Subject: Bonding robots for our contract cells

Hello,

We run adhesive bonding cells inside our customers' factories and are paid by the bonded part, so every stop and every repair is on our account. We need a six-axis robot arm with a valve on its wrist that mixes and lays two-component adhesive. We would take 400 a year.

The arm must carry 20 kg at the tool flange, because it also works with our grippers, and reach 1,566 mm from its vertical axis to the wrist centre. It must swing through at least 300° at 150°/s or more and return to a point within ±0.1 mm. Our lifting gear allows 250 kg.

It bolts to our pedestals: four M16 on a 335 mm square, and two 12 mm dowels 360 mm apart. The tool flange must be ISO 9409-1-50-4-M6. Our cabinets supply 220 V three-phase for servo motors rated at 7.5 kW in all.

The adhesive arrives at 40 bar through two hoses with G1/4 ends. The components must not meet before the mixer. We stock 280 mm disposable mixers with a bell inlet, held by a 7/8-14 UNF thread. Air is 6 bar in 4 mm tubes. If the air fails, the adhesive must stop.

The halls are dusty, and adhesive drips. Our fitters must be able to change any motor with the arm still bolted down, using hand tools.

We aim at 9,000 euros for arm and valve, without the cabinet and pumps. How you make it, and who supplies you, is up to you.

Regards,
Head of Equipment

**Design reasoning**

**What the arm has to hold**

The worst case for the shoulder is the arm stretched level with 20 kg at the flange. I take 160 mm from the swing axis to the shoulder, a 575 mm lower arm, and a forearm 800 mm long and 225 mm above the elbow: 160 + 575 + √(800² + 225²) = 1,566 mm. The flange lies 215 mm further out.

- J2, shoulder: 20 × 9.81 × 1.621 m = 318 N m, plus links estimated at 91 kg centred 0.63 m out, 562 N m. Together 880 N m.
- J3, elbow: 205 N m of payload plus about 173 N m of links (52 kg at 0.34 m), 378 N m.
- J4 and J5: 20 × 9.81 × 0.215 = 42 N m, and about 5 N m for the wrist.
- J1 carries no weight in torque, but turns about 137 kg m², of which the payload is 20 × 1.781² = 63.

**Where motors and cables go**

| Choice | Taken | Rejected | Reason |
|---|---|---|---|
| Elbow drive | motor on the elbow axis | motor on the turret with a parallel link | 8 kg at 575 mm costs J2 45 N m, 4% of its rating; the link adds joints to maintain |
| J5 and J6 drives | motors in the forearm, with belts | motors behind the elbow, with nested shafts | 2.8 kg of motors costs J3 about 17 N m; the shafts would have to share J4's 29 mm bore with the air tubes |
| Swing drive | motor beside a hollow reducer | motor on the axis | the 32 mm harness rises through a 47 mm bore instead of being dragged round the base |
| Valve | two needles | one shared slide | a worn slide seal would let the components meet inside the valve |

**Six drives within 7.5 kW**

The motors are 2, 3, 1.5, 0.4, 0.4 and 0.2 kW: exactly 7.5 kW. J1 to J3 share a 130 mm frame, and J4 and J5 use the same type of motor, which keeps price and spares down. Efficiency is taken as 0.8 for cycloidal and 0.7 for strain-wave reducers. The rated torque is never more than the reducer's, which limits J3.

| Axis | Needs, N m | Motor, N m × ratio | Gives, rated / peak | Reducer rated | Output screws hold |
|---|---|---|---|---|---|
| J1 | acceleration | 9.55 × 122.5 | 930 / 2,450 | 980 | 5,900 |
| J2 | 880 | 9.55 × 141 | 1,070 / 2,690 | 1,225 | 6,500 |
| J3 | 378 | 4.77 × 121 | 410 / 1,030 | 412 | 2,900 |
| J4 | 47 | 1.27 × 91 | 80 / 178 | 82 | 430 |
| J5 | 47 | 1.27 × 93 | 80 / 178 | 82 | 330 |
| J6 | 3, from the valve | 0.64 × 57 | 25 / 73 | 33 | 125 |

The last column is friction at 0.15, with preloads of 65 kN (M12), 45 kN (M10), 14 kN (M6) and 5 kN (M4). For J1 that is 9 × 65 kN × 67 mm × 0.15.

J1's ratio is a 30:100 gear pair times 36.75. All belts run ahead of the reducers, so their stretch is divided by 50 or more at the joint. J4 has its own crossed-roller bearing, 80 × 120 × 16, rated for 1,475 N m of tilt; J3's peak torque puts an estimated 750 N m on it.

**Iron below the elbow, aluminium beyond**

Base, turret and lower arm are ductile iron. It is about 2.4 times as stiff as aluminium in the same section, is cheap per casting, and its weight sits near the shoulder: the lower arm's estimated 39 kg costs J2 about 95 N m. Elbow, neck, fork and wrist are A356, because J3 has little torque to spare and the whole arm must stay below 250 kg.

At 400 a year, sand casting suits the price: patterns are cheap, and cores form the grease rooms and cable ways. Die-casting tools would be spread over too few pieces. Sand casting asks for 1.5° of draft, about 3 mm of stock on seats, and walls of about 7 to 13 mm in the links.

| Pieces | Material | Process |
|---|---|---|
| Base, turret, lower arm | ductile iron | sand-cast, machined |
| Elbow, neck, fork, wrist body, covers, connector box | A356 | sand-cast, machined |
| Centre gear, pinion | 16MnCr5 | hobbed, case-hardened; bore and seats ground |
| Wrist shafts, tool flange | 42CrMo4 | turned |
| Rings, cable tube, bearing housings | C45 or 6061-T6 | turned, drilled |
| Stop dog | 42CrMo4 | milled |
| Brackets, plates, guard, lids | steel or 5052 sheet | laser-cut, some folded |
| Valve blocks; needles | 303; 420 stainless | milled; turned, hardened, ground |
| Manifold, valve plates, shroud | 6061-T6 | milled or turned |

Motors, reducers, bearings, belts, mitre gears, air cylinders, seals and connectors are bought.

**Stopping a runaway swing**

At J1's top speed of 170°/s the stretched arm holds ½ × 137 × 2.97² ≈ 600 J. A rigid stop would pass that into the castings. A soft 28 mm steel pin in the base bends instead, at an estimated 29 kN over 20 mm for the arm alone with the drive off, and is then replaced. A drive that still pushes adds up to 2,450 / 0.168 = 14,600 N, so the pin must be sized again with it, and its lug checked. A single pin and dog leave ±170° of travel, with contact 1° later.

**Keeping two adhesives apart and shut**

Each component has its own needle, gallery and outlet. The two 4.2 mm outlets lie 7.2 mm apart, so 3 mm of metal separates them up to the mixer.

At 40 bar the adhesive pushes a 5 mm needle up with 4 N/mm² × 19.6 mm² = 78 N. A spring in each air cylinder holds it down with 9.4 N/mm × 11 mm = 103 N, without air. Air at 6 bar lifts with 264 N against 141 N of spring at full stroke.

**Leads that twist, and can be changed**

The harness is gripped on both sides of J1 and of J4, so it twists between clamps and does not rub at its ends. The wrist's four leads and four air tubes part at sockets and unions behind a hatch on the elbow, then pass J4 through a 23 mm sleeve. Foam gaskets close the box, hatch, elbow lid and covers; O-rings, lip seals and flange sealant close the grease rooms.

**Building and repairing it**

The arm is built from the floor up: base with J1 reducer, turret, J2 drive, lower arm, then the elbow, fitted out on the bench. Neck, fork and wrist follow, then the three small motors and the belts, and only then the wrist leads. The valve goes on near the end.

J1's motor lifts out with its pinion. J2's and J3's pull out sideways, once the arm is propped and the grease drained. Lock bars for both joints must come with the arm, to hold 880 and 378 N m. J4's comes out through the opening under the elbow's lid, and J5's and J6's lie under the side covers. For J4's belt, the fitter opens lid and hatch, pulls the wrist plugs and air tubes, opens the clamp and slackens the motor.

**Check against the brief**

- 20 kg at the flange: to be tested. The drives give the torque, except that J3, tightest at about 92% of its rating, isn't shown: its links are estimates, to be weighed, and lightened if they and the payload together pass 410 N m. The reducers' tilt ratings are open too. By the same estimates, J3 and J5 allow the load's centre to lie about 160 mm beyond the flange.
- Reach 1,566 mm: met.
- Swing 300° at 150°/s: met by the arm, 340° at 170°/s (3,470 of the motor's 4,000 rpm); whether the overhead hoses follow to both ends is to be tested, once their length and hanging point are worked out.
- ±0.1 mm: missed when a point is reached from the other side, otherwise to be tested. J1's gear pair alone has 0.2 mm of play, which is 0.2 / 75 / 36.75 × 1,781 = 0.13 mm at the stretched flange. Its reducer's usual 1 arc minute of lost motion adds 0.00029 × 1,781 = 0.52 mm, so the controller must bring J1 to each point from the same side.
- 250 kg: to be weighed. The first estimate is 223 kg, but the links' separate estimates add up to about 246 kg, which leaves almost no margin. Slings hang on the same hook, so base and turret must lose iron; how much they can spare has to be worked out.
- Pedestal (M16 holes on a 335 mm square, 12 mm dowels 360 mm apart), flange (four M6 on 50 mm, 31.5 mm recess), mixer thread (7/8-14 UNF), hoses (G1/4), air tubes (4 mm): met.
- 220 V, 7.5 kW: met.
- Components apart: met. Shut without air: to be tested, since friction in the packing and the cylinder's seals uses part of the 25 N surplus; if it uses all, the spring must be stiffer.
- Dust and drips: to be tested. The elbow's lid lies on foam too, as a bare metal joint would let dust in to J4's belt. The fork still has two ways in: J5's 6 mm gauge hole needs a plug, and the air tubes a grommet with a hole for each.
- Motors changed in place: met for J1 and J4 to J6, with the link propped whose brake comes off with its motor; missed for J2 and J3 until they have lock bars, whose seats on the castings have to be worked out.
- 9,000 euros: not costed; parts and work have to be priced. Iron lower links, sand castings and shared catalogue motors serve it.

Weak spots that stay open:
- The polyurethane stops at J2 and J3 cannot absorb a full-speed run-in; limits and brakes must act first. Their pins and lugs must be sized to stop it alone.
- The hoses leave J4 and J6 only about half a turn each way, so the controller must limit J6 to that while the valve is on.
- J3's 20 A peak equals the rating of its socket in the elbow lid. The socket's heating over a working cycle has to be worked out.
- Bending J5 also turns J6, which the controller must correct.
- The tilt ratings of the bearings inside the J1 to J3, J5 and J6 reducers are still to be confirmed. Each load must be worked out, and a reducer that falls short enlarged.

The model that follows does not have these changes yet. Its release waits for the stops, lock bars, reducer ratings, weight, hoses, J3's socket, fork seals and price.

design.py (build123d, millimetres) builds the pieces and their assembly, and ends with product, the parts list, where each made piece names the folder of its shop programs. Its other words: bodies: what moves as one, the first standing still; joins: how the copies of a body hold; joints: a tree, each at 0 in the pose drawn; stops: copies that meet at the end of a range; couples: gears, screws, belts and cables; springs: their two ends; cables: drawn only; order: each copy with the way it comes from, and how far; show: about six seconds of the product at work; stands: false if it is held, hung or bolted down; mounted: what a wall, door or bench holds; in_place: wound, tied or threaded where it sits; yearly: how many are made in a year; spec: the ratings, loads, sizes and flows of such a product; drives: what moves each axis; tools: tool points with their payload; unit: two parts of one bought reducer or screw. Part 1 of 6:

FILE: design.py
"""Six-axis arm, 20 kg, 1,566 mm reach, with a two-component dispensing valve.

The links are drawn in side view: X forward, Y up, Z to the robot's right.
"""
import math
from bisect import bisect
from functools import cache
from itertools import accumulate
from typing import NamedTuple

from build123d import *


PX, NX, PY, NY, PZ, NZ = (Vector(v) for v in ((1, 0, 0), (-1, 0, 0), (0, 1, 0), (0, -1, 0), (0, 0, 1), (0, 0, -1)))
PITCH = {3: 0.5, 4: 0.7, 5: 0.8, 6: 1, 8: 1.25, 10: 1.5, 12: 1.75, 16: 2}
CLEAR = {3: 3.4, 4: 4.5, 5: 5.5, 6: 6.6, 8: 9, 10: 11, 12: 13.5, 16: 18}
HEAD = {3: 5.5, 4: 7, 5: 8.5, 6: 10, 8: 13, 10: 16, 12: 18}  # ISO 4762
SINK = {3: 6.5, 4: 8, 5: 9.5, 6: 11, 8: 15, 10: 18, 12: 20}
PLAY, WIDE_PLAY, PRESS, LEAD_IN, STOCK, DRAFT = 0.04, 0.2, 0.02, 0.6, 3, 1.5
G_QUARTER, G_QUARTER_PITCH, FINE = 13.157, 1.337, 1.5  # ISO 228 G1/4; fine metric threads
WASHER = {4: (9, 0.8), 6: (12, 1.6), 8: (16, 1.6)}  # ISO 10644: captive on the screws that clamp aluminium under load
DOWEL_LONG, GAUGE = {4: 10, 6: 12, 8: 20, 12: 24}, 6  # each axis is set to zero by a gauge pin or key of this size
DIAMOND_LAND, DIAMOND_ANGLE = {4: 1, 6: 1.5, 8: 2}, 60  # the relieved head of a diamond pin
DIAMOND_LONG = {4: 11, 6: 13, 8: 21}  # it is caught between the floors of its two holes
SLIP, CORD, GLAND = 0.02, 2, (2.8, 1.6)  # a seat for retaining compound; O-rings, and their grooves


class Bolts(NamedTuple):
    """A circle of screws: its diameter, their number and thread, and the angle of the first."""
    d: float
    count: int
    m: float
    phase: float = 0


class Holes(NamedTuple):
    """Like holes. way points out of their mouths; kind is drill, flat, tap, ream or bore; head and sink are a counterbore."""
    name: str
    kind: str
    way: Vector
    spots: list
    d: float
    depth: float
    head: float = 0
    sink: float = 0
    pitch: float = 0


class Pad(NamedTuple):
    """A machined face: all that stands up to `high` above its outline is cut away."""
    name: str
    outline: Sketch
    way: Vector
    high: float


class Servo(NamedTuple):
    frame: float
    length: float
    flange: float
    cap: float
    pilot: float
    spigot: float
    screws: Bolts
    shaft: float
    reach: float
    key: float
    socket: float


class Cycloid(NamedTuple):
    flange: float
    thick: float
    body: float
    back: float
    out: float
    carrier: float
    case_screws: Bolts
    out_screws: Bolts
    input: float
    dowel: Bolts


class Wave(NamedTuple):
    flange: float
    thick: float
    body: float
    out: float
    output: float
    cover: float
    back: float
    input: float
    tail: float
    bore: float
    case_screws: Bolts
    out_screws: Bolts
    dowel: Bolts


class Shell(NamedTuple):
    """A round motor connector: its thread, the plug's nut, and the socket's square flange."""
    thread: float
    pitch: float
    nut: float
    flange: float


class Housing(NamedTuple):
    """A heavy-duty socket: its place on the plate, its length, the span of its screws, and its window."""
    at: float
    long: float
    screws: tuple
    window: tuple


# Axes
J2_OUT, J2_HIGH = 160, 505
ARM_LENGTH, ARM_LEAN = 575, 32
J4_OFFSET, FOREARM, WRIST_LENGTH = 225, 800, 215
RANGES = {"J1": (-170, 170), "J2": (-90, 150), "J3": (-85, 155), "J4": (-180, 180), "J5": (-130, 130), "J6": (-360, 360)}
POSE = {"J1": 0, "J2": -ARM_LEAN, "J3": -ARM_LEAN, "J4": 0, "J5": -90, "J6": 0}

# Servo motors, to their catalogue faces
J1_SERVO = Servo(130, 236, 12, 44, 110, 5, Bolts(145, 4, 8, 45), 22, 55, 6, 116)
J2_SERVO = J1_SERVO._replace(length=207, socket=138)
J3_SERVO = J1_SERVO._replace(length=188, socket=119)
J5_SERVO = Servo(60, 118, 7, 24, 50, 3, Bolts(70, 4, 5, 45), 14, 30, 5, 78)  # also J4
J6_SERVO = J5_SERVO._replace(length=100, socket=60)
J3_SERVO_TURN = 24
SHELLS = (Shell(38.1, 1.411, 43.6, 44), Shell(31.75, 1.411, 37, 38))  # MIL-DTL-5015: power, shell 24, 1 1/2-18 UNEF; encoder, shell 20, 1 1/4-18 UNEF
SOCKET_HIGH, PLUG_LENGTH, PLUG_BEND, SHAFT_SHOULDER = 22, 66, 42, 2

J1_UNIT = Cycloid(250, 14, 200, 42, 28, 164, Bolts(226, 12, 10, 15), Bolts(134, 9, 12), 100, Bolts(134, 1, 8, 100))
J2_UNIT = Cycloid(222, 12, 178, 48, 28, 142, Bolts(198, 12, 10, 15), Bolts(112, 12, 12, 15), 36, Bolts(96, 1, 8))
J3_UNIT = Cycloid(190, 10, 144, 40, 24, 112, Bolts(164, 12, 8), Bolts(86, 10, 10), 36, Bolts(68, 1, 8, 18))
J4_UNIT = Wave(110, 8, 88, 28, 64, 80, 22, 42, 60, 29, Bolts(99, 8, 5, 22.5), Bolts(52, 8, 6), Bolts(52, 1, 6, 22.5))
J5_UNIT = Wave(110, 6, 92, 27, 85, 76, 2, 42, 10, 29, Bolts(102, 12, 4, 15), Bolts(75, 16, 4), Bolts(75, 1, 4, 168.75))  # silk hat: the circular spline is the output
J6_UNIT = Wave(90, 8, 90, 30, 52, 70, 3, 20, 15, 9, Bolts(80, 8, 4, 22.5), Bolts(42, 8, 4, 22.5), Bolts(42, 1, 4, 90))
RATIOS = {"J1": 36.75, "J2": 141, "J3": 121, "J4": 80, "J5": 81, "J6": 50}
CARRIER_PROUD, OUTPUT_PROUD, PILOT_DEEP, RELIEF, RING_PINS = 6, 4, 3, 0.5, 40
THIN_BEARING, SMALL_BEARING, TUBE_SEAL, SHAFT_SEAL = (65, 85, 10), (12, 24, 6), (55, 70, 8), (12, 20, 5)  # 6813, 6901, DIN 3760
FOREARM_BEARING, FOREARM_SHOULDERS = (80, 120, 16), (93, 111)  # crossed roller 8016, and what its rings bear on
MOTOR_SEAL, CARRIER_SEAL, J5_SEAL, DECK_SEAL, TUBE_RING, TUBE_RING_AT, PILOT_RING, PILOT_RING_AT = 118, 40, 44, 8, 52, 15, 32, -6  # bores of O-rings
J4_SEAL, J6_SEAL = 32, 25  # bores of the O-rings round the open outputs of the two cup units
CARRIER_WASHER, SCREW_SEAL = (12.6, 18, 2.2), 14  # hardened, under each M12 of J1's carrier, and the O-ring round that screw in the deck
GREASE_PLUG = (8, 1, 12, 4)  # M8 x 1 and its head
FOAM, FOAM_SEAT = (5, 3), (6, 2)  # gaskets of closed-cell foam, wide and thick, and their seats

# Base
FOOT, FOOT_THICK, FOOT_CORNER, FOOT_BOLTS, FOOT_DOWELS = 400, 22, 24, 335, 180
COLUMN, COLUMN_WALL, BASE_HIGH, DECK, DECK_THICK = 252, 11, 301, 290, 26
DECK_BOSS = (30, 10)  # a ring under the deck, in which the carrier's screws end blind
EYE_HIGH, EYE_OUT, EYE_TURN, RIB_HIGH = 252, 129, (-28, 90), 205
DUCT_WIDE, DUCT_HIGH, DUCT_MIDDLE, DUCT_SCREWS = 130, 128, 74, (106, 76)
EYE_BOSS = (44, 100)
STOP_RADIUS, STOP_SEAT, STOP_LUG, SWING_PIN = 168, 265, 90, (28, 80)  # J1's stop pin and its depth in the base
STOP_SCREW = 45  # under the seat's mouth, where the pin does not bear, and in the lug's thick side
BUFFER, BUFFER_GRIP, STOP_PIN, PIN_SEAT = (36, 24), 0.6, (22, 21), 28  # a rubber cap on a steel pin at J1, J2 and J3
GREASE_WAY, GREASE_HIGH = (-53, 8), 281  # from the base up through J1's carrier
BOX, BOX_CORNER, BOX_SHEET = (404, 116, 58), 6, 2
BOX_WALL, BOX_FLOOR, BOX_RIM, BOX_SCREW_EDGE, BOX_SCREW_PITCH = 6, 8, (14, 10), 4.5, 95
BOX_GASKET, DUCT_GASKET = (388, 100, 12), (126, 98, 9)  # the outer walls of their seats, under the plate and against the base
LOOM_D, LOOM_GLAND, GLAND_NUT = 32, (50, 57, 38), (60, 6)  # the harness in base and turret; the gland that grips it: thread, hexagon and length; its lock nut
CLINCH = {4: (5.4, 7.9, 2), 6: (8.7, 11, 4)}  # clinch nuts: hole, body and height
HOUSINGS, HOUSING_WIDE, HOUSING_HIGH = (Housing(-48, 140, (130, 32), (108, 35)), Housing(85, 93, (83, 32), (60, 35))), 43, 29  # power, size 24B; signal, size 10B
UNION_AT, UNION, EARTH_AT, BASE_EARTH_AT = [(x, y) for x in (-166, -136) for y in (-18, 18)], (12, 1, 20), (150, 0), (53, 0)
BOARD, BOARD_SCREWS, BOARD_AT, BOARD_PLUG, BOARD_BOSS = (90, 70, 1.6), (80, 60), 128, 36, (9, 4)
HOLDERS, HOLDER_PEGS, PEG_D = ((-18, 13), (-18, -13)), ((2.75, 6), (49.23, -6)), 2.64  # Keystone 2460 cell holders, from pin 1

# J1 drive
RING_D, RING_THICK, RING_CIRCLE, RING_SCREWS, RING_DOWEL, SCALLOP = 295, 22, 274, (56, 82, 108, 134), 160, (18, 24)  # angles from the front, to both sides
TURRET_HIGH = DECK + J1_UNIT.out + RING_THICK
TUBE_D, TUBE_BORE, TUBE_LENGTH, TUBE_FLANGE, TUBE_SUNK, TUBE_SCREWS = 55, 47, 140, (88, 4), 9, Bolts(72, 4, 4, 45)
MODULE, PINION_TEETH, GEAR_TEETH, BACKLASH = 1.5, 30, 100, 0.1
J1_OFFSET = MODULE * (PINION_TEETH + GEAR_TEETH) / 2
SUN_TOP, SUN_BORE, SUN_SCREWS = 30, 58, Bolts(86, 6, 5)
GEAR_WIDE, PINION_HUB, PINION_START, END_WASHER = 18, 36, 26, (30, 4, 11)

# Turret, from its underside
SHOULDER = (J2_OUT, J2_HIGH - TURRET_HIGH)
SHOULDER_D, JOINT_FACE, J2_MOTOR_FACE, MOTOR_BOSS = 226, 84, -38, 138
DRUM_D, DRUM_HIGH, DRUM_WALL, J1_MOTOR_FACE = 294, 76, 10, 115
PEDESTAL_FRONT, PEDESTAL_RIGHT, TOP_PAD = 178, 64, 128
GEAR_SEAT = SUN_TOP + GEAR_WIDE + 2
END_FLOAT, BEARING_RELIEF = 0.5, (79, 1)  # over the centre gear's bearing, and clear of its inner ring and seal
BEARING_ROOF = GEAR_SEAT + THIN_BEARING[2] + END_FLOAT
DOG, DOG_TOOTH, DOG_SCREWS, DOG_RADIUS = (24, 64, 14), (16, 22), 42, 166
GUARD_WIDE, GUARD_OUT, GUARD_DROP, GUARD_SHEET, GUARD_SCREWS = 150, 205, 135, 3, (159, 96)
TURRET_CLAMP, GUARD_CLAMP, GUARD_WING, WING_TURN = (-64, 100, -66), -26, (-185, 150), 45  # holders of the loom and its conduit
J2_GAUGE = (120, 10)  # along the lower arm

# Lower arm: along it, front, rear, inner face, outer face, fullness, widest line
ARM_PARTING, ARM_WALL, BARREL_D = 118, 8, 196
ARM_ROWS = [(*row, (3.2, 4.5), ARM_PARTING) for row in (
    (30, -100, 104, 102, 135), (90, -85, 103, 99, 144), (160, -67, 94, 93, 152), (240, -58, 81, 87, 156), (320, -60, 78, 86, 157),
    (395, -69, 84, 88, 155), (465, -77, 87, 93, 146), (515, -84, 88, 98, 136), (555, -87, 87, 101, 128))]
ARM_HUBS = ((0, SHOULDER_D, J2_UNIT, 142), (ARM_LENGTH, BARREL_D, J3_UNIT, 134))
ARM_WINDOWS, ARM_WINDOW, ARM_MIDDLE = (215, 388), (90, 56), 10
ARM_CLAMPS, ARM_CLAMP_REAR, ARM_CLAMP_FACE, CLAMP = (288, 316), 58, 156, (20, 10)
BUFFER_FACE, BUFFER_BOSS, J2_BUFFER, J3_BUFFER, OVERRUN = 92, 44, (132, -40), (455, -10), 2  # a buffer meets its lug so many degrees past the range

# Elbow housing, from J3: forward, bottom, top, half width, fullness
NOSE, COLLAR_D, J3_MOTOR_FACE = 216, 140, -48
CAP_THICK, CAP_SCREWS, BACKING = 9, Bolts(129, 12, 4, 15), (6, 8)  # the rings that clamp the forearm's bearing
NIP_GAP = 0.5  # the cap stands off the nose, and the neck off the backing ring, so that their screws bear on the bearing's rings alone
NOSE_FACE, BEARING_BACK = NOSE - CAP_THICK - NIP_GAP, NOSE - CAP_THICK - FOREARM_BEARING[2]
ELBOW_ROWS = [(x, y0, y1, -half, half, n, 0) for x, y0, y1, half, n in (
    (-94, 18, 214, 60, 3.2), (-15, 0, 249, 64, 3.4), (30, -4, 277, 66, 3.3), (75, 10, 293, 67, 3.1),
    (108, 52, 298, 68, 2.9), (135, 108, 298, 69, 2.6), (162, 139, 297, 70, 2.3), (190, 152, 296, 70, 2.05), (NOSE_FACE + STOCK, 155, 295, 70, 2))]
ELBOW_ROOM = [(x, y0, y1, -half, half, n, 0) for x, y0, y1, half, n in (
    (-76, 108, 166, 36, 3), (-48, 106, 205, 47, 3), (-15, 106, 238, 52, 3), (30, 106, 268, 54, 2.8), (75, 106, 284, 55, 2.7),
    (108, 108, 289, 55, 2.6), (132, 122, 289, 56, 2.4), (152, 146, 286, 57, 2.2))]
J4_SEAT, ELBOW_PAD = BEARING_BACK - BACKING[0] - J4_UNIT.out - J4_UNIT.thick, (48, 122, 307, 36)
J4_MARK, MARK_PAD, MARK_DEEP = COLLAR_D / 2 + 3.5, (16, 18), 10  # a notched pad on each side of the seam, underneath
LID = [(114, 102, 12), (114, 200, 16), (64, 244, 16), (4, 240, 30), (-69, 190, 20), (-69, 102, 12)]
LID_FACE, LID_THICK, LEDGE, LEDGE_FACE, LEDGE_THICK = -70, 5, 187, -50, 11
LID_SCREWS = [(106, 110), (106, 195), (60, 235), (7, 231), (-61, 184), (-61, 110), (22, 109)]
LID_GLAND, ELBOW_GLAND, GLAND_FACE = (-36, 156), (52, 198), 72
LID_PLUG = (20, 1, 7)  # the coupling screw of the J3 conduit's plug: thread, pitch and length
HATCH_AT, HATCH_TILT, HATCH, HATCH_THICK = (-7, 249, 0), 35, (98, 118, 20), 3  # on the housing's back, over the wrist's plugs: across, along and corner
HATCH_GASKET, HATCH_SCREWS = (82, 108, 16), [(side * 44.5, y) for side in (1, -1) for y in (-40, 0, 40)]
LUG, LUG_FACES, J3_GAUGE = [(80, 0), (131, 0, 4), (127, 24, 8), (58, 58)], (58, 86), (110, 101)  # a stop lug, from the face that the buffer meets
ELBOW_PLUG, PLUG_BOSS = (104, 37, 15), 22

# Belt drives, HTD 5M
BELT_PITCH, BELT_WIDE, BELT_BACK, PITCH_LINE = 5, 10, 1.7, 0.57
GROOVE_DEEP, GROOVE_ROOT, GROOVE_TIP, GROOVE_FLANK = 2.16, 1.56, 0.48, 7  # the H5M groove: depth, radii and flank angle
MOTOR_TEETH, INPUT_TEETH, BELTS = 28, 32, {"J4": 300, "J5": 700, "J6": 525}
SPANS = {joint: (length - BELT_PITCH * (MOTOR_TEETH + INPUT_TEETH) / 2) / 2 for joint, length in BELTS.items()}
PULLEY_HUB, PULLEY_START, PULLEY_RIM, PULLEY_WIDE, PULLEY_FLANGE, PULLEY_SCREWS = 30, 5, 1.5, 14, (48, 1.2), Bolts(35.5, 4, 3, 45)
BELT_FROM_MOTOR, INPUT_FROM_MOTOR, PULLEY_WEB = 19, 17, 3.5
# The input pulleys of J4 and J5 shut their reducers' grease rooms: each lies on flange sealant, and holds a lip seal on the sleeve, or an end cap
PULLEY_SEAL = (26, 42, 7)  # DIN 3760
PLATE, PLATE_THICK, PLATE_SCREWS, SLOT = (70, 110), 5, (40, 96), 6
J4_INPUT = J4_SEAT + J4_UNIT.thick - J4_UNIT.tail
J4_MOTOR_FACE = J4_INPUT - BELT_WIDE - 2 * BELT_FROM_MOTOR + INPUT_FROM_MOTOR
BRACKET_WIDE, BRACKET_FOOT, BRACKET_EAR, BRACKET_SCREWS = 62, 61, (-17, 58, 10), [(-26, 47), (-51, 47)]
SLEEVE_D, SLEEVE_BORE, SLEEVE_LENGTH, SLEEVE_FLANGE = 26, 23, 118, (38, 3)

# The holder behind the elbow's ledge, with the sockets of the wrist's leads and tubes and a clamp for them
HOLDER_SHEET, HOLDER_EDGES, HOLDER_CORNER, HOLDER_FACE, HOLDER_TOP, HOLDER_STEP, HOLDER_END = 2, (196, 232), 4, -2, 38, 56, 79
HOLDER_SCREWS, HOLDER_ROWS, HOLDER_COLUMNS = [(20, 216), (44, 216)], (205, 223), (29, 11, -7, -25)
LEAD_SOCKET, LEAD_PLUG, RING_NUT = (14, 9), 32, (14, 2.5)  # a socket's length and bore, a plug's length, and the nut of a socket or union
LOOM_CLAMP, CLAMP_BOSS, ELBOW_CLAMP, FORK_CLAMP = (19, 27, 12), (11, 24), 71, -339  # on each side of J4: bore, outside and width; boss, and its foot from the axis

# Neck, from the J4 seam: forward, half height, half width, fullness
SEAM, COLLAR_LENGTH, NECK_LENGTH, NECK_FLANGE, NECK_WALL = 2, 58, 232, (134, 140, 14), 7
NECK_ROWS = [(x, -high, high, -wide, wide, n, 0) for x, high, wide, n in (
    (40, 58, 57, 2.1), (75, 58, 56, 2.3), (120, 61, 57, 2.55), (170, 64, 58, 2.8), (200, 65, 60, 3.5), (NECK_LENGTH - 6, 65.5, 64, 5))]
CHEEK, CHEEK_START, CHEEK_RUN_OUT = (84, 121), 125, (62, 36)  # the flat sides behind the flange: high and across both, where they start, and the tip of their run-out
NECK_SCREWS, NECK_DOWEL, NECK_PILOT, NECK_BORE = (88, 44), Bolts(104, 1, 8, 90), 80, 72
NECK_FLOOR, NECK_HUB, HUB_FILLET, SHOULDER_HIGH = 13, 104, 3, 2
NECK_BACK = BEARING_BACK + BACKING[1] + NIP_GAP - NOSE - SEAM
NECK_SHOULDER = BEARING_BACK + FOREARM_BEARING[2] - NOSE - SEAM

# Fork and covers, from J5
FORK_LENGTH = FOREARM - NOSE - SEAM - NECK_LENGTH
FORK_NOSE, FORK_TAIL, FORK_SIDE, FORK_GAP, FORK_WALL, FORK_BLOCK = 66, 72, 62, 44.5, 12, (32, 77)
FORK_CROTCH, FORK_END, KEY_HOLE = (-84, -143), 33, 18  # the end wall, and a way through the crotch to each of its screws
BLOCK_HOLES, J5_GAUGE = [(-333, y) for y in (55, 45, 10, 0)], 54
WRIST_MOTOR_FACE, J5_SEAT, AIR_HOLE = 44, 51, (-228, 20, 18)
COVER_END, COVER_SIDE, COVER_HIGH, COVER_BEVEL, COVER_WALL = FORK_BLOCK[0] - FORK_LENGTH + 1, 8, 20, 24, 4
GASKET, LIMITER = 1.5, (4.3, 9, 0.8)  # closed-cell foam, soft enough for the cover's free nose; at the screws it is squeezed to the washers that lie in it
HARNESS_CONDUIT, MOTOR_CONDUIT, FITTING_BEND, FITTING_TURN = 42, 28, 30, -10
COVER_SCREWS = [(x, side * y) for x, y in ((-113, 60.5), (-296, 63.5)) for side in (1, -1)]

# Wrist, from J5 toward the flange
HUB_D, HUB_SIDE, HUB_BOSS, WRIST_D, WRIST_STEPS = 126, 42, 43.5, 112, (109, 122, 148, 182, 191)
WRIST_ROWS = [(x, -high, high, -wide, wide, n, 0) for x, high, wide, n in (
    (10, 58, 40, 5), (40, 53, 40.5, 4.5), (70, 48, 41, 3.6), (95, 47, 41.5, 3), (114, 47, 41.5, 2.8))]
CHAMBER, CARTRIDGE_D, CARTRIDGE_START, WRIST_ROOM = (54, -28, 18), 36, 30, 66
WRIST_PORTS, J5_SCREW_GRIP, J6_GAUGE = (8, -22), 8, 32.5
TRUNNION_SCREWS, CARTRIDGE_FLANGE, CARTRIDGE_SCREWS = Bolts(53, 6, 4), (56, 6), Bolts(46, 4, 4, 45)
WRIST_RING_SCREWS = Bolts(100, 8, 4)
MITRE_TEETH, MITRE_FACE, MITRE_BACK, MITRE_HUB, MITRE_SCREW, FLAT = 20, 6, 29, 24, 24.5, 1
KEY, KEY_DEPTHS, KEY_AT = (4, 14), (2.5, 1.8), 21  # DIN 6885 A 4 x 4 x 14, its ways in shaft and mitre gear, and its middle
FLANGE_D, FLANGE_RECESS, FLANGE_PIN, FLANGE_SCREWS = 63, (31.5, 6), 6, Bolts(50, 4, 6, 45)  # ISO 9409-1-50-4-M6

# Valve, from the flange: X to the robot's left, Y to the rear, Z up
ADAPTER_D, ADAPTER_HIGH, VALVE_WIDE = 76, 27, 70
TOP_PLATE, BACK_PLATE = (-48, 27, 10), (12, 118)
PLATE_JOINT_DOWN = 5.5  # the row of screws and dowels that joins them, from their top
FRAME_TOP, FRAME_WALL, FRAME_RIB = -8, 14, 10
BLOCK, BLOCK_TOP, BLOCK_HIGH, PORT_DOWN, SEAT_DOWN, MANIFOLD_THICK = 30, -90, 29, 16, 24, 16
CYLINDER_HIGH, CYLINDER_CAP, CYLINDER_BORE, PISTON, ROD_D, ROD_OUT, STROKE, NEEDLE_D = 62, 11, 25, 10, 8, 9, 4, 5
SPRING_WIRE, SPRING_D, SPRING_TURNS, SPRING_FREE = 2, 17, 7, 40  # fitted at 29, it shuts the needle with 103 N against the adhesive's 78 N
COUPLER, NEEDLE_HEAD, NEEDLE_NECK, FLOAT = (10, 7, 2.5), 2.5, 3, 0.5  # the needle's head lies in a T-slot and finds its own line
OUTLET_D, OUTLET_PITCH, OUTLET_LONG, OUTLET_PAIR, PASSAGE = 22.225, 1.814, 27, 3.6, 4.2  # 7/8-14 UNF, for bell mixers
MIXER_NOSE = (16.4, 15, 9)  # the cone on which the bell seals
NUT_D, NUT_LONG, NUT_GAP, NUT_FLATS, SHROUD_D, SHROUD_LONG = 31, 34, 8, (28, 22), 23, 181
MIXER_D, MIXER_BORE, MIXER_BELL, MIXER_LONG, MIXER_ON = 17, 13, (20, 10), 280, 8
VALVE_DOWELS = (Bolts(50, 1, 4), 18, 12)  # in the adapter, the top plate and the manifold
HOSE_TILTS, HOSE_STUD = (18, 0), 9
GLAND_SEAL, GLAND_STUD = (13, 1.5, 1.2), 6  # the O-ring under each packing gland's hexagon: bore, cord and depth of its recess
VALVE_BACK = TOP_PLATE[0] - BACK_PLATE[0]
VALVE_AXIS = VALVE_BACK - FRAME_WALL - BLOCK / 2
VALVE_FRONT = VALVE_AXIS - BLOCK / 2
NEEDLE_X = (FRAME_RIB + BLOCK) / 2
MANIFOLD_TOP = BLOCK_TOP - BLOCK_HIGH


# Lofted bodies
def section(x, y0, y1, z0, z1, n, mid, slope, side):
    """The outline across X at x: y0 to y1 wide at height mid, z0 to z1 high. n: 2 an ellipse, 3 full, 6 nearly square; (above, below) if they differ. Both halves lean in from mid by slope, the draft."""
    y, half, edges = (y0 + y1) / 2, (y1 - y0) / 2, []
    for high, power in zip((z1 - mid, z0 - mid), n if isinstance(n, tuple) else (n, n)):
        if abs(high) < 1e-6:
            edges.append(Edge.make_line((x, y1, mid), (x, y0, mid)))
            continue
        lean = min(slope * abs(high), 0.6 * half)
        turns = [k * math.pi / 400 for k in range(401)]
        rise = [abs(math.sin(t)) ** (2 / power) if 0 < k < 400 else 0 for k, t in enumerate(turns)]
        fine = [Vector(x, y + (half - lean * r) * math.copysign(abs(math.cos(t)) ** (2 / power), math.cos(t)), mid + high * r) for t, r in zip(turns, rise)]
        run = [0, *accumulate((b - a).length for a, b in zip(fine, fine[1:]))]
        spots = [(bisect(run, s := run[-1] * k / 12) - 1, s) for k in range(1, 12)]
        points = [fine[0], *(fine[i] + (fine[i + 1] - fine[i]) * ((s - run[i]) / (run[i + 1] - run[i])) for i, s in spots), fine[-1]]
        ways = [Vector(0, -lean, way * high).normalized() * (run[-1] / 12) for way in (1, -1)]
        edges.append(Edge.make_spline(points, ways, parameters=list(range(13)), scale=False))
    return Wire([edges[side < 0], Edge.make_line((x, y0, mid), (x, y1, mid))] if side else edges)


def rounded(s, depth, how):
    """Rows that close the end s over depth: a "dome", a barrel about "y" or "z" (which narrows at its tip, for draft), or "flat" with an edge of that radius."""
    x, y0, y1, z0, z1, n, mid = s
    y, out = (y0 + y1) / 2, []
    for f in (0.12, 0.2, 0.3, 0.4, 0.5, 0.6, 0.7, 0.8, 0.87, 0.93, 0.97, 0.99, 1):
        fy, fz = {"dome": (f, f), "y": (1, f), "z": (f, 1 - (1 - f) ** 4 * 1.3), "flat": (1, 1)}[how]
        edge = abs(depth) * (1 - f) * (how == "flat")
        out.append((x + depth * (1 - math.sqrt(1 - f * f)), y + (y0 - y) * fy + edge, y + (y1 - y) * fy - edge, mid + (z0 - mid) * fz + edge, mid + (z1 - mid) * fz - edge, n, mid))
    return out


def even(rows):
    """Rows at even steps, on curves that pass through the given ones and never overshoot them: a loft through uneven sections bulges."""
    flat = [(*r[:5], *(r[5] if isinstance(r[5], tuple) else (r[5], r[5])), r[6]) for r in rows]
    steps = [math.hypot(b[0] - a[0], max(abs(v - u) for u, v in zip(a[1:5], b[1:5]))) for a, b in zip(flat, flat[1:])]
    rates = [[(v - u) / h for u, v in zip(a, b)] for a, b, h in zip(flat, flat[1:], steps)]
    slopes = [rates[0], *([2 * p * q / (p + q) if p * q > 0 else 0 for p, q in zip(a, b)] for a, b in zip(rates, rates[1:])), rates[-1]]
    out, count = [], min(max(round(sum(steps) / 15), 20), 40)
    for i in range(count):
        s, k = i * sum(steps) / (count - 1), 0
        while k < len(steps) - 1 and s > steps[k]:
            s, k = s - steps[k], k + 1
        t, h = s / steps[k], steps[k]
        r = [(1 + 2 * t) * (1 - t) ** 2 * a + t * (1 - t) ** 2 * h * p + t * t * (3 - 2 * t) * b + t * t * (t - 1) * h * q for a, b, p, q in zip(flat[k], flat[k + 1], slopes[k], slopes[k + 1])]
        out.append((*r[:5], (r[5], r[6]), r[7]))
    return out


def laid(rows, wall, start, end, past):
    rows = [(*r[:5], r[5] if len(r) > 5 else 2.5, r[6] if len(r) > 6 else (r[3] + r[4]) / 2) for r in rows]
    if wall:
        slope = lambda k, i: (rows[min(k + 1, len(rows) - 1)][i] - rows[max(k - 1, 0)][i]) / (rows[min(k + 1, len(rows) - 1)][0] - rows[max(k - 1, 0)][0])
        rows = [(r[0], *(r[i] + wall * math.hypot(1, slope(k, i)) * (1 if i % 2 else -1) for i in range(1, 5)), *r[5:]) for k, r in enumerate(rows)]
    for way, how in ((1, start), (-1, end)):
        first, rest = (rows[0], rows[1:]) if way > 0 else (rows[-1], rows[-2::-1])
        first = (first[0] + way * (wall if how else -past * bool(wall)), *first[1:])
        rows = ((rounded(first, way * max(how[0] - wall, 1), how[1]) if how else [first]) + rest)[::way]
    return even(rows)


def body(rows, wall=0.0, start=None, end=None, side=0, past=1.0, draft=1.5, at=Plane.XY):
    """A smooth solid along X through rows (x, y0, y1, z0, z1, n, mid); n and mid may be left off; mid = z0 (a flat bottom) is for solid bodies with square or dome ends only.
    start, end: (depth, "dome", "y", "z" or "flat") closes that end inside the first or last x, round or with an edge radius, and the next row lies further in than depth; None cuts it square and leaves it open.
    With wall: the room inside, which runs past an open end. side: 1 or -1 gives only what lies above or below mid; a room then reaches 1 past it, so that a half shell is the one less the other. at: where X, Y and Z lie."""
    rows = [(*r[:6], r[6] - side * bool(wall)) for r in laid(rows, wall, start, end, past)]
    near = [(rows[max(k - 1, 0)], rows[min(k + 1, len(rows) - 1)]) for k in range(len(rows))]
    steep = [min(math.hypot(1, max(abs(b[1] - a[1]), abs(b[2] - a[2])) / (b[0] - a[0])), 4) for a, b in near]
    return Solid.make_loft([at * section(*r, math.tan(math.radians(draft)) * s, side) for r, s in zip(rows, steep)])


# Sketches and features that many pieces share
def polar(radius, angle, centre=(0, 0)):
    return centre[0] + radius * math.cos(math.radians(angle)), centre[1] + radius * math.sin(math.radians(angle))


def facing(way, at=(0, 0, 0)):
    return Plane(at, x_dir=PY if abs(way.X) > 0.99 else PX if abs(way.X) < 0.01 else PZ, z_dir=way)


def circle(way, at, bolts):
    return [facing(way, at).from_local_coords((*polar(bolts.d / 2, bolts.phase + 360 * k / bolts.count), 0)) for k in range(bolts.count)]


def corners(way, at, size):
    return [facing(way, at).from_local_coords((i * size[0] / 2, j * size[1] / 2, 0)) for i, j in ((1, 1), (-1, 1), (-1, -1), (1, -1))]


def tapped(name, way, at, bolts, depth):
    return Holes(name, "tap", way, circle(way, at, bolts), bolts.m, depth)


def cleared(name, way, at, bolts, depth, sink=0):
    return Holes(name, "drill", way, circle(way, at, bolts), CLEAR[bolts.m], depth, SINK[bolts.m] if sink else 0, sink)


def seat(name, way, at, d, depth):
    return Holes(name, "bore", way, [Vector(at)], d, depth)


def seal_ring(name, way, at, bore):
    """The groove of a face seal: the O-ring lies against its outer wall."""
    outer = bore + 2 * CORD
    return Pad(name, disc(outer, way, Vector(at) - way * GLAND[1], outer - 6), way, GLAND[1])


def band(size, inset, wide, plane=Plane.XY):
    """A strip round a rectangle (long, wide, corner), set in from its edge."""
    long, across, corner = size
    with BuildSketch(plane) as sketch:
        for by, mode in ((inset, Mode.ADD), (inset + wide, Mode.SUBTRACT)):
            RectangleRounded(long - 2 * by, across - 2 * by, corner - by, mode=mode)
    return sketch.sketch


def gasket_seat(name, way, at, size, more=0):
    """A groove; with more, a rebate that is open to the inside."""
    return Pad(name, band(size, 0, FOAM_SEAT[0] + more, facing(way, Vector(at) - way * FOAM_SEAT[1])), way, FOAM_SEAT[1])


def dowel_holes(name, way, spots, d):
    return Holes(name, "ream", way, spots, d, DOWEL_LONG[d] / 2 + 1)


def clocked(name, way, at, dowel, seen=None):
    """The dowel hole of a round joint; seen: the way from which its angle counts."""
    return dowel_holes(name, way, circle(seen or way, at, dowel), dowel.m)


def zero_slot(name, way, at, u0, u1, deep):
    """For the gauge key; it runs along the plane's Y."""
    return Pad(name, oblong(-GAUGE / 2, GAUGE / 2, u0, u1, plane=facing(way, Vector(at) - way * deep)), way, deep)


def zero_notch(way, at):
    """Under the J4 axis, and open downward: the gauge pin is laid into the two notches when they are in line."""
    return Pad("J4 zero", slots([(-J4_MARK - GAUGE / 2, 0)], 2 * GAUGE, GAUGE, facing(way, Vector(at) - way * MARK_DEEP)), way, MARK_DEEP)


def buffer_at(buffer, angle):
    """The middle of a buffer, from its joint's axis, with the arm turned to that angle."""
    return Vector(buffer).rotate(Axis.Z, angle)


def grease_ports(joint, way, spots, depth, sink):
    return Holes(f"{joint} grease port", "tap", way, spots, GREASE_PLUG[0], depth, 16, sink, GREASE_PLUG[1])


def pitch_of(holes):
    return holes.pitch or PITCH[holes.d]


def core_of(holes):
    """The tap drill, and how deep it goes."""
    return round((holes.d - pitch_of(holes)) * 10 + 0.01) / 10, holes.depth + 2 * pitch_of(holes)


def outline(points, plane=Plane.XY):
    """A polygon; a third number rounds that corner."""
    if sum(p[0] * q[1] - p[1] * q[0] for p, q in zip(points, [*points[1:], points[0]])) < 0:
        points = points[::-1]
    face = Face(Wire.make_polygon([p[:2] for p in points]))
    for radius in {p[2] for p in points if len(p) > 2 and p[2]}:
        spots = [p[:2] for p in points if p[2:] == (radius,)]
        face = face.fillet_2d(radius, [v for v in face.vertices() if any(math.dist((v.X, v.Y), p) < 1e-6 for p in spots)])
    return Sketch([face.moved(plane.location)])


def oblong(x0, x1, y0, y1, radius=0, plane=Plane.XY):
    return outline([(x0, y0, radius), (x1, y0, radius), (x1, y1, radius), (x0, y1, radius)], plane)


def disc(d, way, at, bore=0):
    with BuildSketch(facing(way, at)) as sketch:
        Circle(d / 2)
        if bore:
            Circle(bore / 2, mode=Mode.SUBTRACT)
    return sketch.sketch


def slots(spots, long, wide, plane=Plane.XY, rotation=0):
    with BuildSketch(plane) as sketch:
        with Locations(*spots):
            SlotOverall(long, wide, rotation=rotation)
    return sketch.sketch


def grid(size, at=(0, 0)):
    return [(at[0] + i * size[0] / 2, at[1] + j * size[1] / 2) for i in (1, -1) for j in (1, -1)]


def flat(points, z):
    return [Vector(x, y, z) for x, y in points]


def broken(profile):
    """The corners (diameter, z) of a turned section as (radius, z); a third number chamfers that corner."""
    points, out = [Vector(p[0] / 2, p[1]) for p in profile], []
    for k, (corner, p) in enumerate(zip(profile, points)):
        out += [p + (points[(k + step) % len(points)] - p).normalized() * corner[2] for step in (-1, 1)] if len(corner) > 2 else [p]
    return [(round(p.X, 4), round(p.Y, 4)) for p in out]


def turned(profile):
    return outline(broken(profile), Plane.XZ)


def spun(profile, way=PZ, at=(0, 0, 0)):
    """A round body from corners (diameter, height); a third number rounds that corner."""
    return Solid.revolve(outline([(p[0] / 2, *p[1:]) for p in profile], Plane.XZ).face(), 360, Axis.Z).moved(facing(way, at).location)


def lump(sketch, below, above, edge=4, parting=0):
    """A cast body of that outline, drawn both ways from the parting, with round edges."""
    halves = []
    for high in (above - parting, below - parting):
        if high:
            with BuildPart() as half:
                extrude(sketch, abs(high), taper=DRAFT)
                if edge:
                    fillet(half.edges().group_by(Axis.Z)[-1], edge)
            halves.append(half.part.solid() if high > 0 else half.part.solid().mirror(Plane.XY))
    return [half.moved(Location((0, 0, parting))) for half in halves]


def blend(boss, radius):
    """Adds a boss to the casting that is being built, and rounds the corner between them."""
    add(boss)
    fillet(edges(Select.NEW), radius)


def hole_section(holes):
    """From the mouth down, as (diameter, z)."""
    d, depth = holes.d, holes.depth
    if holes.kind == "bore":
        steps = [(d + 2 * LEAD_IN, 0), (d, -LEAD_IN), (d, -depth)]
    else:
        steps = [*([(holes.head, 0), (holes.head, -holes.sink), (d, -holes.sink)] if holes.head else [(d, 0)]), (d, -depth)]
    if holes.kind == "tap":
        core, bottom = core_of(holes)
        steps += [(core, -depth), (core, -bottom)]
    return [(0, 0), *steps, (0, steps[-1][1])]


def machine(features):
    """Cuts faces, seats and holes into the piece that is being built."""
    cutters = []
    for f in features:
        if isinstance(f, Pad):
            cutters += [Solid.extrude(face, f.way * f.high) for face in f.outline.faces()]
        else:
            hole = Solid.revolve(Face(Wire.make_polygon([(d / 2, 0, z) for d, z in hole_section(f)])), 360, Axis.Z)
            cutters += [hole.moved(facing(f.way, spot).location) for spot in f.spots]
    if cutters:
        add(cutters, mode=Mode.SUBTRACT)


def named(features, name):
    return next(f for f in features if f.name == name)


def paddle(tail, inset=0, z=0):
    """The side view of the forearm, round about J5 and widening toward the elbow."""
    slope = math.degrees(math.asin((FORK_TAIL - FORK_NOSE) / FORK_LENGTH))
    x, y = polar(FORK_NOSE - inset, 90 - slope)
    back = y + (x - tail) * math.tan(math.radians(slope))
    with BuildSketch(Plane.XY.offset(z)) as sketch:
        with BuildLine():
            Polyline((x, y), (tail, back), (tail, -back), (x, -y))
            ThreePointArc((x, -y), (FORK_NOSE - inset, 0), (x, y))
        make_face()
        fillet(sketch.vertices().group_by(Axis.X)[0], 5)
    return sketch.sketch


def involute(teeth, module, thinner):
    """One flank, from root to tip, as (radius, half angle of the tooth in degrees)."""
    pitch, angle = module * teeth / 2, math.radians(20)
    base, roll = pitch * math.cos(angle), lambda a: math.tan(a) - a
    radii = [pitch + module * k for k in (-1.25, -0.8, -0.3, 0.3, 1)]
    return [(r, math.degrees((math.pi * module / 2 - thinner) / (2 * pitch) + roll(angle) - roll(math.acos(min(base / r, 1))))) for r in radii]


def spur(teeth, z):
    flank = involute(teeth, MODULE, BACKLASH)
    (root, foot), (tip, land), edges = flank[0], flank[-1], []
    for k in range(teeth):
        at, step = 360 * k / teeth, 360 / teeth
        edges += [Edge.make_spline([Vector(*polar(r, at + side * a), z) for r, a in flank]) for side in (-1, 1)]
        edges.append(Edge.make_three_point_arc(*[Vector(*polar(tip, at + a), z) for a in (-land, 0, land)]))
        edges.append(Edge.make_three_point_arc(*[Vector(*polar(root, at + a), z) for a in (foot, step / 2, step - foot)]))
    return Wire(edges)


def pulley_d(teeth):
    return round(teeth * BELT_PITCH / math.pi - 2 * PITCH_LINE, 2)


def groove_side(teeth):
    """Half a belt groove on +X, from its root out: the root, the ends of the flank, the middle of the tip's radius and its end on the rim."""
    rim, along, across = pulley_d(teeth) / 2, Vector(*polar(1, GROOVE_FLANK)), Vector(*polar(1, 90 + GROOVE_FLANK))
    foot = PX * (rim - GROOVE_DEEP + GROOVE_ROOT) + across * GROOVE_ROOT
    start = foot + across * GROOVE_TIP
    tip = start + along * (math.sqrt((rim - GROOVE_TIP) ** 2 - start.dot(across) ** 2) - start.dot(along))
    return [PX * (rim - GROOVE_DEEP), foot, tip - across * GROOVE_TIP, tip + (tip.normalized() - across).normalized() * GROOVE_TIP, tip.normalized() * rim]


def groove_edges(teeth):
    """One groove, and the land that follows it."""
    root, *left = groove_side(teeth)
    right, step = [Vector(p.X, -p.Y) for p in left], 360 / teeth
    return [Edge.make_three_point_arc(*right[:0:-1]), Edge.make_line(right[1], right[0]), Edge.make_three_point_arc(right[0], root, left[0]), Edge.make_line(*left[:2]),
            Edge.make_three_point_arc(*left[1:]), Edge.make_three_point_arc(left[3], Vector(*polar(pulley_d(teeth) / 2, step / 2)), right[3].rotate(Axis.Z, step))]


def grooved_rim(teeth, z):
    rim = Wire([edge.rotate(Axis.Z, 360 * k / teeth) for k in range(teeth) for edge in groove_edges(teeth)])
    return Face(rim, [Wire.make_circle(pulley_d(teeth) / 2 - GROOVE_DEEP - 1)]).moved(Location((0, 0, z)))


def keyway(servo, z, play=0.0):
    """DIN 6885: the h9 key on a motor's shaft, or with play its D10 way in a hub."""
    return oblong(0, servo.shaft / 2 + 0.4 * servo.key + 8 * play, -servo.key / 2 - play / 2, servo.key / 2 + play / 2, plane=Plane.XY.offset(z))


# Base
BASE_CUTS = [
    Pad("Underside", oblong(-FOOT / 2 - 8, FOOT / 2 + 8, -FOOT / 2 - 8, FOOT / 2 + 8, plane=facing(NZ)), NZ, 6),
    Holes("Dowel holes", "ream", NZ, [Vector(side * FOOT_DOWELS, 0, 0) for side in (1, -1)], 12, 16),
    Pad("Stop face", disc(SWING_PIN[0] + 44, PZ, (0, STOP_RADIUS, STOP_SEAT)), PZ, 5),
    Pad("Rim", disc(COLUMN + 14, PZ, (0, 0, BASE_HIGH), J1_UNIT.body - 10), PZ, 12),
    seat("Case recess", PZ, (0, 0, BASE_HIGH), J1_UNIT.body + 8, BASE_HIGH - DECK - PILOT_DEEP),
    seat("Carrier pilot", PZ, (0, 0, DECK + PILOT_DEEP), J1_UNIT.carrier, PILOT_DEEP),
    seat("Tube seat", PZ, (0, 0, DECK), TUBE_FLANGE[0], TUBE_SUNK),
    tapped("Carrier screws", PZ, (0, 0, DECK), J1_UNIT.out_screws, 25)._replace(head=SCREW_SEAL + 2 * CORD, sink=GLAND[1]),
    tapped("Tube screws", PZ, (0, 0, DECK - TUBE_SUNK), TUBE_SCREWS, 10),
    clocked("J1 dowel", PZ, (0, 0, DECK), J1_UNIT.dowel, NZ),
    zero_slot("J1 zero", PZ, (0, 0, BASE_HIGH), -COLUMN / 2 - 6, 6 - J1_UNIT.body / 2, 4),
    seat("Stop pin seat", PZ, (0, STOP_RADIUS, STOP_SEAT), *SWING_PIN),
    Holes("Stop pin screw", "tap", PX, [Vector(STOP_LUG / 2, STOP_RADIUS, STOP_SEAT - STOP_SCREW)], 8, STOP_LUG / 2 - 10, CLEAR[8], 15),
    Holes("Grease riser", "drill", PZ, [Vector(*GREASE_WAY, DECK)], 5, DECK - GREASE_HIGH, DECK_SEAL + 2 * CORD, GLAND[1]),
    Holes("Grease way", "drill", NX, [Vector(-EYE_OUT, GREASE_WAY[1], GREASE_HIGH)], 7, EYE_OUT + GREASE_WAY[0] + 3),
    grease_ports("J1", NX, [Vector(-EYE_OUT - 5, GREASE_WAY[1], GREASE_HIGH)], 22, 10),
    Holes("Anchor holes", "drill", PZ, corners(PZ, (0, 0, FOOT_THICK + 8), (FOOT_BOLTS, FOOT_BOLTS)), CLEAR[16], FOOT_THICK + 8.5, 36, 6),
    *[Holes("Eye bolt seat", "flat", way, [way * (EYE_OUT + 8) + PZ * EYE_HIGH], 38, 8) for way in (PX, NX)],
    *[Holes("Eye bolt", "tap", way, [way * EYE_OUT + PZ * EYE_HIGH], 16, 34) for way in (PX, NX)],
    Pad("Box face", oblong(-FOOT / 2 - 8, FOOT / 2 + 8, -DUCT_HIGH - 6, 6, plane=facing(PY, (0, FOOT / 2 - 2, 0))), PY, 10),
    Holes("Box screws", "tap", PY, corners(PY, (0, FOOT / 2 - 2, DUCT_MIDDLE), DUCT_SCREWS), 6, 14),
    Holes("Earth screw", "tap", PY, [Vector(BASE_EARTH_AT[0], FOOT / 2 - 2, DUCT_MIDDLE)], 5, 11),
]


@cache
def base_blank():
    half, sole = FOOT / 2, -4
    with BuildPart() as blank:
        add(lump(oblong(-half, half, -half, half + 2, FOOT_CORNER), sole, FOOT_THICK, 4, sole))
        add(spun([(0, 10), (COLUMN + 44, 10), (COLUMN + 44, FOOT_THICK - 2), (COLUMN + 12, FOOT_THICK + 6, 12), (COLUMN, BASE_HIGH + STOCK, 3),
                  (J1_UNIT.body + 3, BASE_HIGH + STOCK), (J1_UNIT.body + 1, DECK + 6), (0, DECK + 6)]))
        blend([spun([(0, 10), (50, 10), (47, FOOT_THICK + 5, 2), (0, FOOT_THICK + 5)], PZ, at) for at in corners(PZ, (0, 0, 0), (FOOT_BOLTS, FOOT_BOLTS))], 3)
        rib = Solid.make_loft([oblong(110, 205, -10, 10, 5, Plane.XY.offset(15)).wire(), oblong(110, 128, -6, 6, 5, Plane.XY.offset(RIB_HIGH)).wire()])
        blend([rib.rotate(Axis.Z, angle) for angle in range(45, 360, 90)], 5)
        blend([lump(oblong(95, EYE_OUT + 10, -30, 30, 14), 15, EYE_HIGH + 28, 6, 15)[0].rotate(Axis.Z, angle) for angle in (0, 180)], 6)
        add(lump(oblong(-DUCT_WIDE / 2 - 3, DUCT_WIDE / 2 + 3, 90, half + 3, 8), 15, DUCT_HIGH, 4, 15))
        blend(lump(oblong(-STOP_LUG / 2, STOP_LUG / 2, 96, FOOT / 2 - 1, 24), 100, STOP_SEAT + STOCK, 3, 100), 5)
    return blank.part


@cache
def base_room():
    inside, roof, screws, (boss, drop) = COLUMN - 2 * COLUMN_WALL, DECK - DECK_THICK, J1_UNIT.out_screws.d, DECK_BOSS
    with BuildPart() as room:
        add(spun([(0, -10), (inside + 13, -10), (inside + 1, roof, 14), (screws + boss + drop, roof, 5), (screws + boss, roof - drop, 5), (screws - boss, roof - drop, 5), (screws - boss - drop, roof, 5),
                  (TUBE_BORE + 5, roof, 5), (TUBE_BORE + 3, DECK + 12), (0, DECK + 12)]))
        extrude(oblong(-42, 42, -DUCT_HIGH + 12, -FOOT_THICK - 8, 14, facing(PY, (0, 60, 0))), FOOT / 2 - 50)
        wide, near = EYE_BOSS
        with PolarLocations(0, 2):  # bosses behind the eye bolts
            add(Solid.extrude(oblong(-wide / 2, wide / 2, -wide / 2, 40, 16, facing(PX, (near, 0, EYE_HIGH))).face(), PX * 30), mode=Mode.SUBTRACT)
    return room.part


def make_base():
    with BuildPart() as base:
        add(base_blank())
        add(base_room(), mode=Mode.SUBTRACT)
        machine(BASE_CUTS)
    return base.part


# Connector box, from its rim toward the base
BOX_INSIDE, BOX_STOCK, GLAND_THREAD = BOX[2] - BOX_FLOOR, 2.5, BOX_FLOOR + GLAND_NUT[1]
BOX_SCREWS = [*[(k * BOX_SCREW_PITCH, side * (BOX[1] / 2 - BOX_SCREW_EDGE)) for side in (1, -1) for k in range(-2, 3)], *[(side * (BOX[0] / 2 - BOX_SCREW_EDGE), 0) for side in (1, -1)]]

def box_outline(inset, z=0, corner=BOX_CORNER):
    return oblong(inset - BOX[0] / 2, BOX[0] / 2 - inset, inset - BOX[1] / 2, BOX[1] / 2 - inset, corner, Plane.XY.offset(z))


BOX_CUTS = [
    Pad("Rim", box_outline(-4), NZ, 4),
    gasket_seat("Plate gasket", NZ, (0, 0, 0), BOX_GASKET, 2),
    Holes("Plate screws", "tap", NZ, flat(BOX_SCREWS, 0), 4, 7),
    Holes("Board screws", "tap", NZ, flat(grid(BOARD_SCREWS, (BOARD_AT, 0)), BOX_INSIDE - BOARD_BOSS[1]), 3, 6),
    Pad("Back", box_outline(-4, BOX[2]), PZ, 4),
    gasket_seat("Duct gasket", PZ, (0, 0, BOX[2]), DUCT_GASKET),
    Holes("Duct screws", "drill", PZ, flat(grid(DUCT_SCREWS), BOX[2]), CLEAR[6], BOX_FLOOR + 1),
    Holes("Earth screw", "drill", PZ, flat([BASE_EARTH_AT], BOX[2]), CLEAR[5], BOX_FLOOR + 1),
    Holes("Gland hole", "drill", PZ, [PZ * BOX[2]], LOOM_GLAND[0] + 0.5, BOX_FLOOR + 1),
]


@cache
def box_blank():
    return lump(box_outline(0), -BOX_STOCK, BOX[2] + BOX_STOCK, 3, -BOX_STOCK)[0]


@cache
def box_room():
    (rim, high), (boss, rise) = BOX_RIM, BOARD_BOSS
    with BuildPart() as room:
        loft([box_outline(rim, -BOX_STOCK - 1), box_outline(rim, high), box_outline(BOX_WALL + 0.5, high + rim - BOX_WALL), box_outline(BOX_WALL + 1.5, BOX_INSIDE)], ruled=True)
        fillet(room.edges().group_by(Axis.Z)[-1], 3)
        with Locations(*named(BOX_CUTS, "Board screws").spots):
            add(spun([(0, 0), (boss, 0, 1), (boss + 1, rise - 2), (boss + 7, rise + 1), (0, rise + 1)]), mode=Mode.SUBTRACT)
    return room.part


def make_connector_box():
    with BuildPart() as box:
        add(box_blank())
        add(box_room(), mode=Mode.SUBTRACT)
        machine(BOX_CUTS)
    return box.part


# Turret
J1_MOTOR_AT, J2_MOTOR_AT = (-J1_OFFSET, J1_MOTOR_FACE, 0), (*SHOULDER, J2_MOTOR_FACE)
RING_SPOTS = [Vector(x, 0, z) for side in (1, -1) for x, z in (polar(RING_CIRCLE / 2, side * angle) for angle in RING_SCREWS)]
RING_DOWEL_AT = Vector(*polar(RING_CIRCLE / 2, RING_DOWEL)).rotate(Axis.X, 90)
# Each grease room has a port to fill it and one to let the old grease out; J1 is filled from the base, through its reducer
J1_PORTS = [Vector(-12, DRUM_HIGH + 5, 60)]
J2_PORTS = [Vector(SHOULDER[0] + x, SHOULDER[1] + y, -14) for x, y in ((-28, 81), (-79, -34))]
TURRET_CUTS = [
    Pad("Underside", oblong(-180, PEDESTAL_FRONT + 10, -156, 156, plane=facing(NY)), NY, 9),
    seat("J1 pilot", NY, (0, 0, 0), J1_UNIT.body, 25),
    seat("Bearing seat", NY, (0, GEAR_SEAT + 1, 0), THIN_BEARING[1] + SLIP, BEARING_ROOF - GEAR_SEAT - 1),
    Pad("Bearing relief", disc(BEARING_RELIEF[0], NY, (0, BEARING_ROOF + BEARING_RELIEF[1], 0), TUBE_D - 5), NY, BEARING_RELIEF[1]),
    seat("Seal seat", NY, (0, BEARING_ROOF + BEARING_RELIEF[1], 0), TUBE_SEAL[1], TUBE_SEAL[2] + 2 - END_FLOAT - BEARING_RELIEF[1]),
    Holes("Tube hole", "bore", NY, [Vector(0, GEAR_SEAT + THIN_BEARING[2] + TUBE_SEAL[2] + 2, 0)], TUBE_D + 2, 12),
    Holes("Ring screws", "drill", PY, [spot + PY * DRUM_HIGH for spot in RING_SPOTS], CLEAR[8], DRUM_HIGH + 1, SCALLOP[0], DRUM_HIGH - SCALLOP[1]),
    dowel_holes("Ring dowel", NY, [RING_DOWEL_AT], 8),
    dowel_holes("Dog dowel", NY, [PX * DOG_RADIUS], 12),
    Holes("Dog screws", "tap", NY, [Vector(DOG_RADIUS, 0, side * DOG_SCREWS / 2) for side in (1, -1)], 8, 17),
    Holes("Guard screws", "tap", NY, [Vector(-GUARD_SCREWS[0], 0, side * GUARD_SCREWS[1] / 2) for side in (1, -1)], 6, 12),
    Pad("J1 motor face", oblong(-76, 73, -76, 76, plane=facing(PY, J1_MOTOR_AT)), PY, 8),
    seat("J1 motor pilot", PY, J1_MOTOR_AT, J1_SERVO.pilot, J1_SERVO.spigot + 3),
    seal_ring("J1 motor seal", PY, J1_MOTOR_AT, MOTOR_SEAL),
    tapped("J1 motor screws", PY, J1_MOTOR_AT, J1_SERVO.screws, 18),
    Pad("J2 face", disc(SHOULDER_D + 4, PZ, (*SHOULDER, JOINT_FACE), J2_UNIT.body - 20), PZ, 22),
    seat("J2 pilot", PZ, (*SHOULDER, JOINT_FACE), J2_UNIT.body, J2_UNIT.back + 3),
    tapped("J2 case screws", PZ, (*SHOULDER, JOINT_FACE), J2_UNIT.case_screws, 22),
    Pad("J2 motor face", oblong(-76, 76, -76, 76, 11, facing(NZ, J2_MOTOR_AT)), NZ, 5),
    seat("J2 motor pilot", NZ, J2_MOTOR_AT, J2_SERVO.pilot, 17),
    seal_ring("J2 motor seal", NZ, J2_MOTOR_AT, MOTOR_SEAL),
    tapped("J2 motor screws", NZ, J2_MOTOR_AT, J2_SERVO.screws, 18),
    Holes("Clamp screw", "tap", NZ, [Vector(TURRET_CLAMP) + NZ * 5], 6, 19, CLAMP[0] + 2, 5),
    Holes("J2 zero", "ream", PZ, [Vector(SHOULDER[0] - J2_GAUGE[1], SHOULDER[1] + J2_GAUGE[0], PEDESTAL_RIGHT - 2)], GAUGE, 14),
    grease_ports("J2", NZ, J2_PORTS, 28, 8),
    grease_ports("J1", PY, J1_PORTS, 26, 10),
]


def drum_slope(inset):
    """What the lower arm's swing takes off the right side of the drum."""
    return outline([(DRUM_HIGH + 12 - inset * 1.3, 66), (DRUM_HIGH + 40, 66), (DRUM_HIGH + 40, 170), (8 - inset * 1.3, 170)], Plane.YZ.offset(-200))


@cache
def turret_blank():
    x, y = SHOULDER
    half, big = MOTOR_BOSS / 2, SHOULDER_D
    with BuildPart() as blank:
        add(spun([(0, -STOCK), (DRUM_D + 1, -STOCK), (DRUM_D - 16, DRUM_HIGH - 10, 16), (0, DRUM_HIGH + 2)], PY))
        extrude(drum_slope(0), 400, mode=Mode.SUBTRACT)
        add(spun([(0, -12), (big - 70, -12), (big - 1, -3, 3), (big, 0), (big - 3.5, JOINT_FACE + STOCK), (0, JOINT_FACE + STOCK)], PZ, (x, y, 0)))
        add(lump(outline([(48, -STOCK - 1, 6), (PEDESTAL_FRONT, -STOCK - 1, 6), (PEDESTAL_FRONT + 4, 30, 40), (x + half + 1, y - half - 8, 30),
                          (x + half + 1, y + half + 1, 12), (x - half - 1, y + half + 1, 12), (x - half - 1, 100, 30), (48, 66, 20)]), J2_MOTOR_FACE - STOCK, PEDESTAL_RIGHT))
        add(lump(oblong(-J1_OFFSET - half - 4, -J1_OFFSET + half - 1, -STOCK - 1, J1_MOTOR_FACE + STOCK + 2, 6), -half, half))
        add(lump(oblong(x - 34, x + 12, y + 94, y + TOP_PAD, 6), -6, PEDESTAL_RIGHT - 2, 3))
        low, high = (Vector(SHOULDER) + buffer_at(J2_BUFFER, 90 - end) for end in (RANGES["J2"][1] + OVERRUN, RANGES["J2"][0] - OVERRUN))
        front, top = round(low.X - BUFFER[0] / 2) + 2, round(high.Y - BUFFER[0] / 2) + 2
        add(lump(oblong(front - 38, front, 8, 62, 6), 0, BUFFER_FACE - 4, 3))  # forward stop
        add(lump(oblong(x - 154, x - 98, top - 34, top, 6), -8, BUFFER_FACE - 4, 3))  # rear stop
    return blank.part
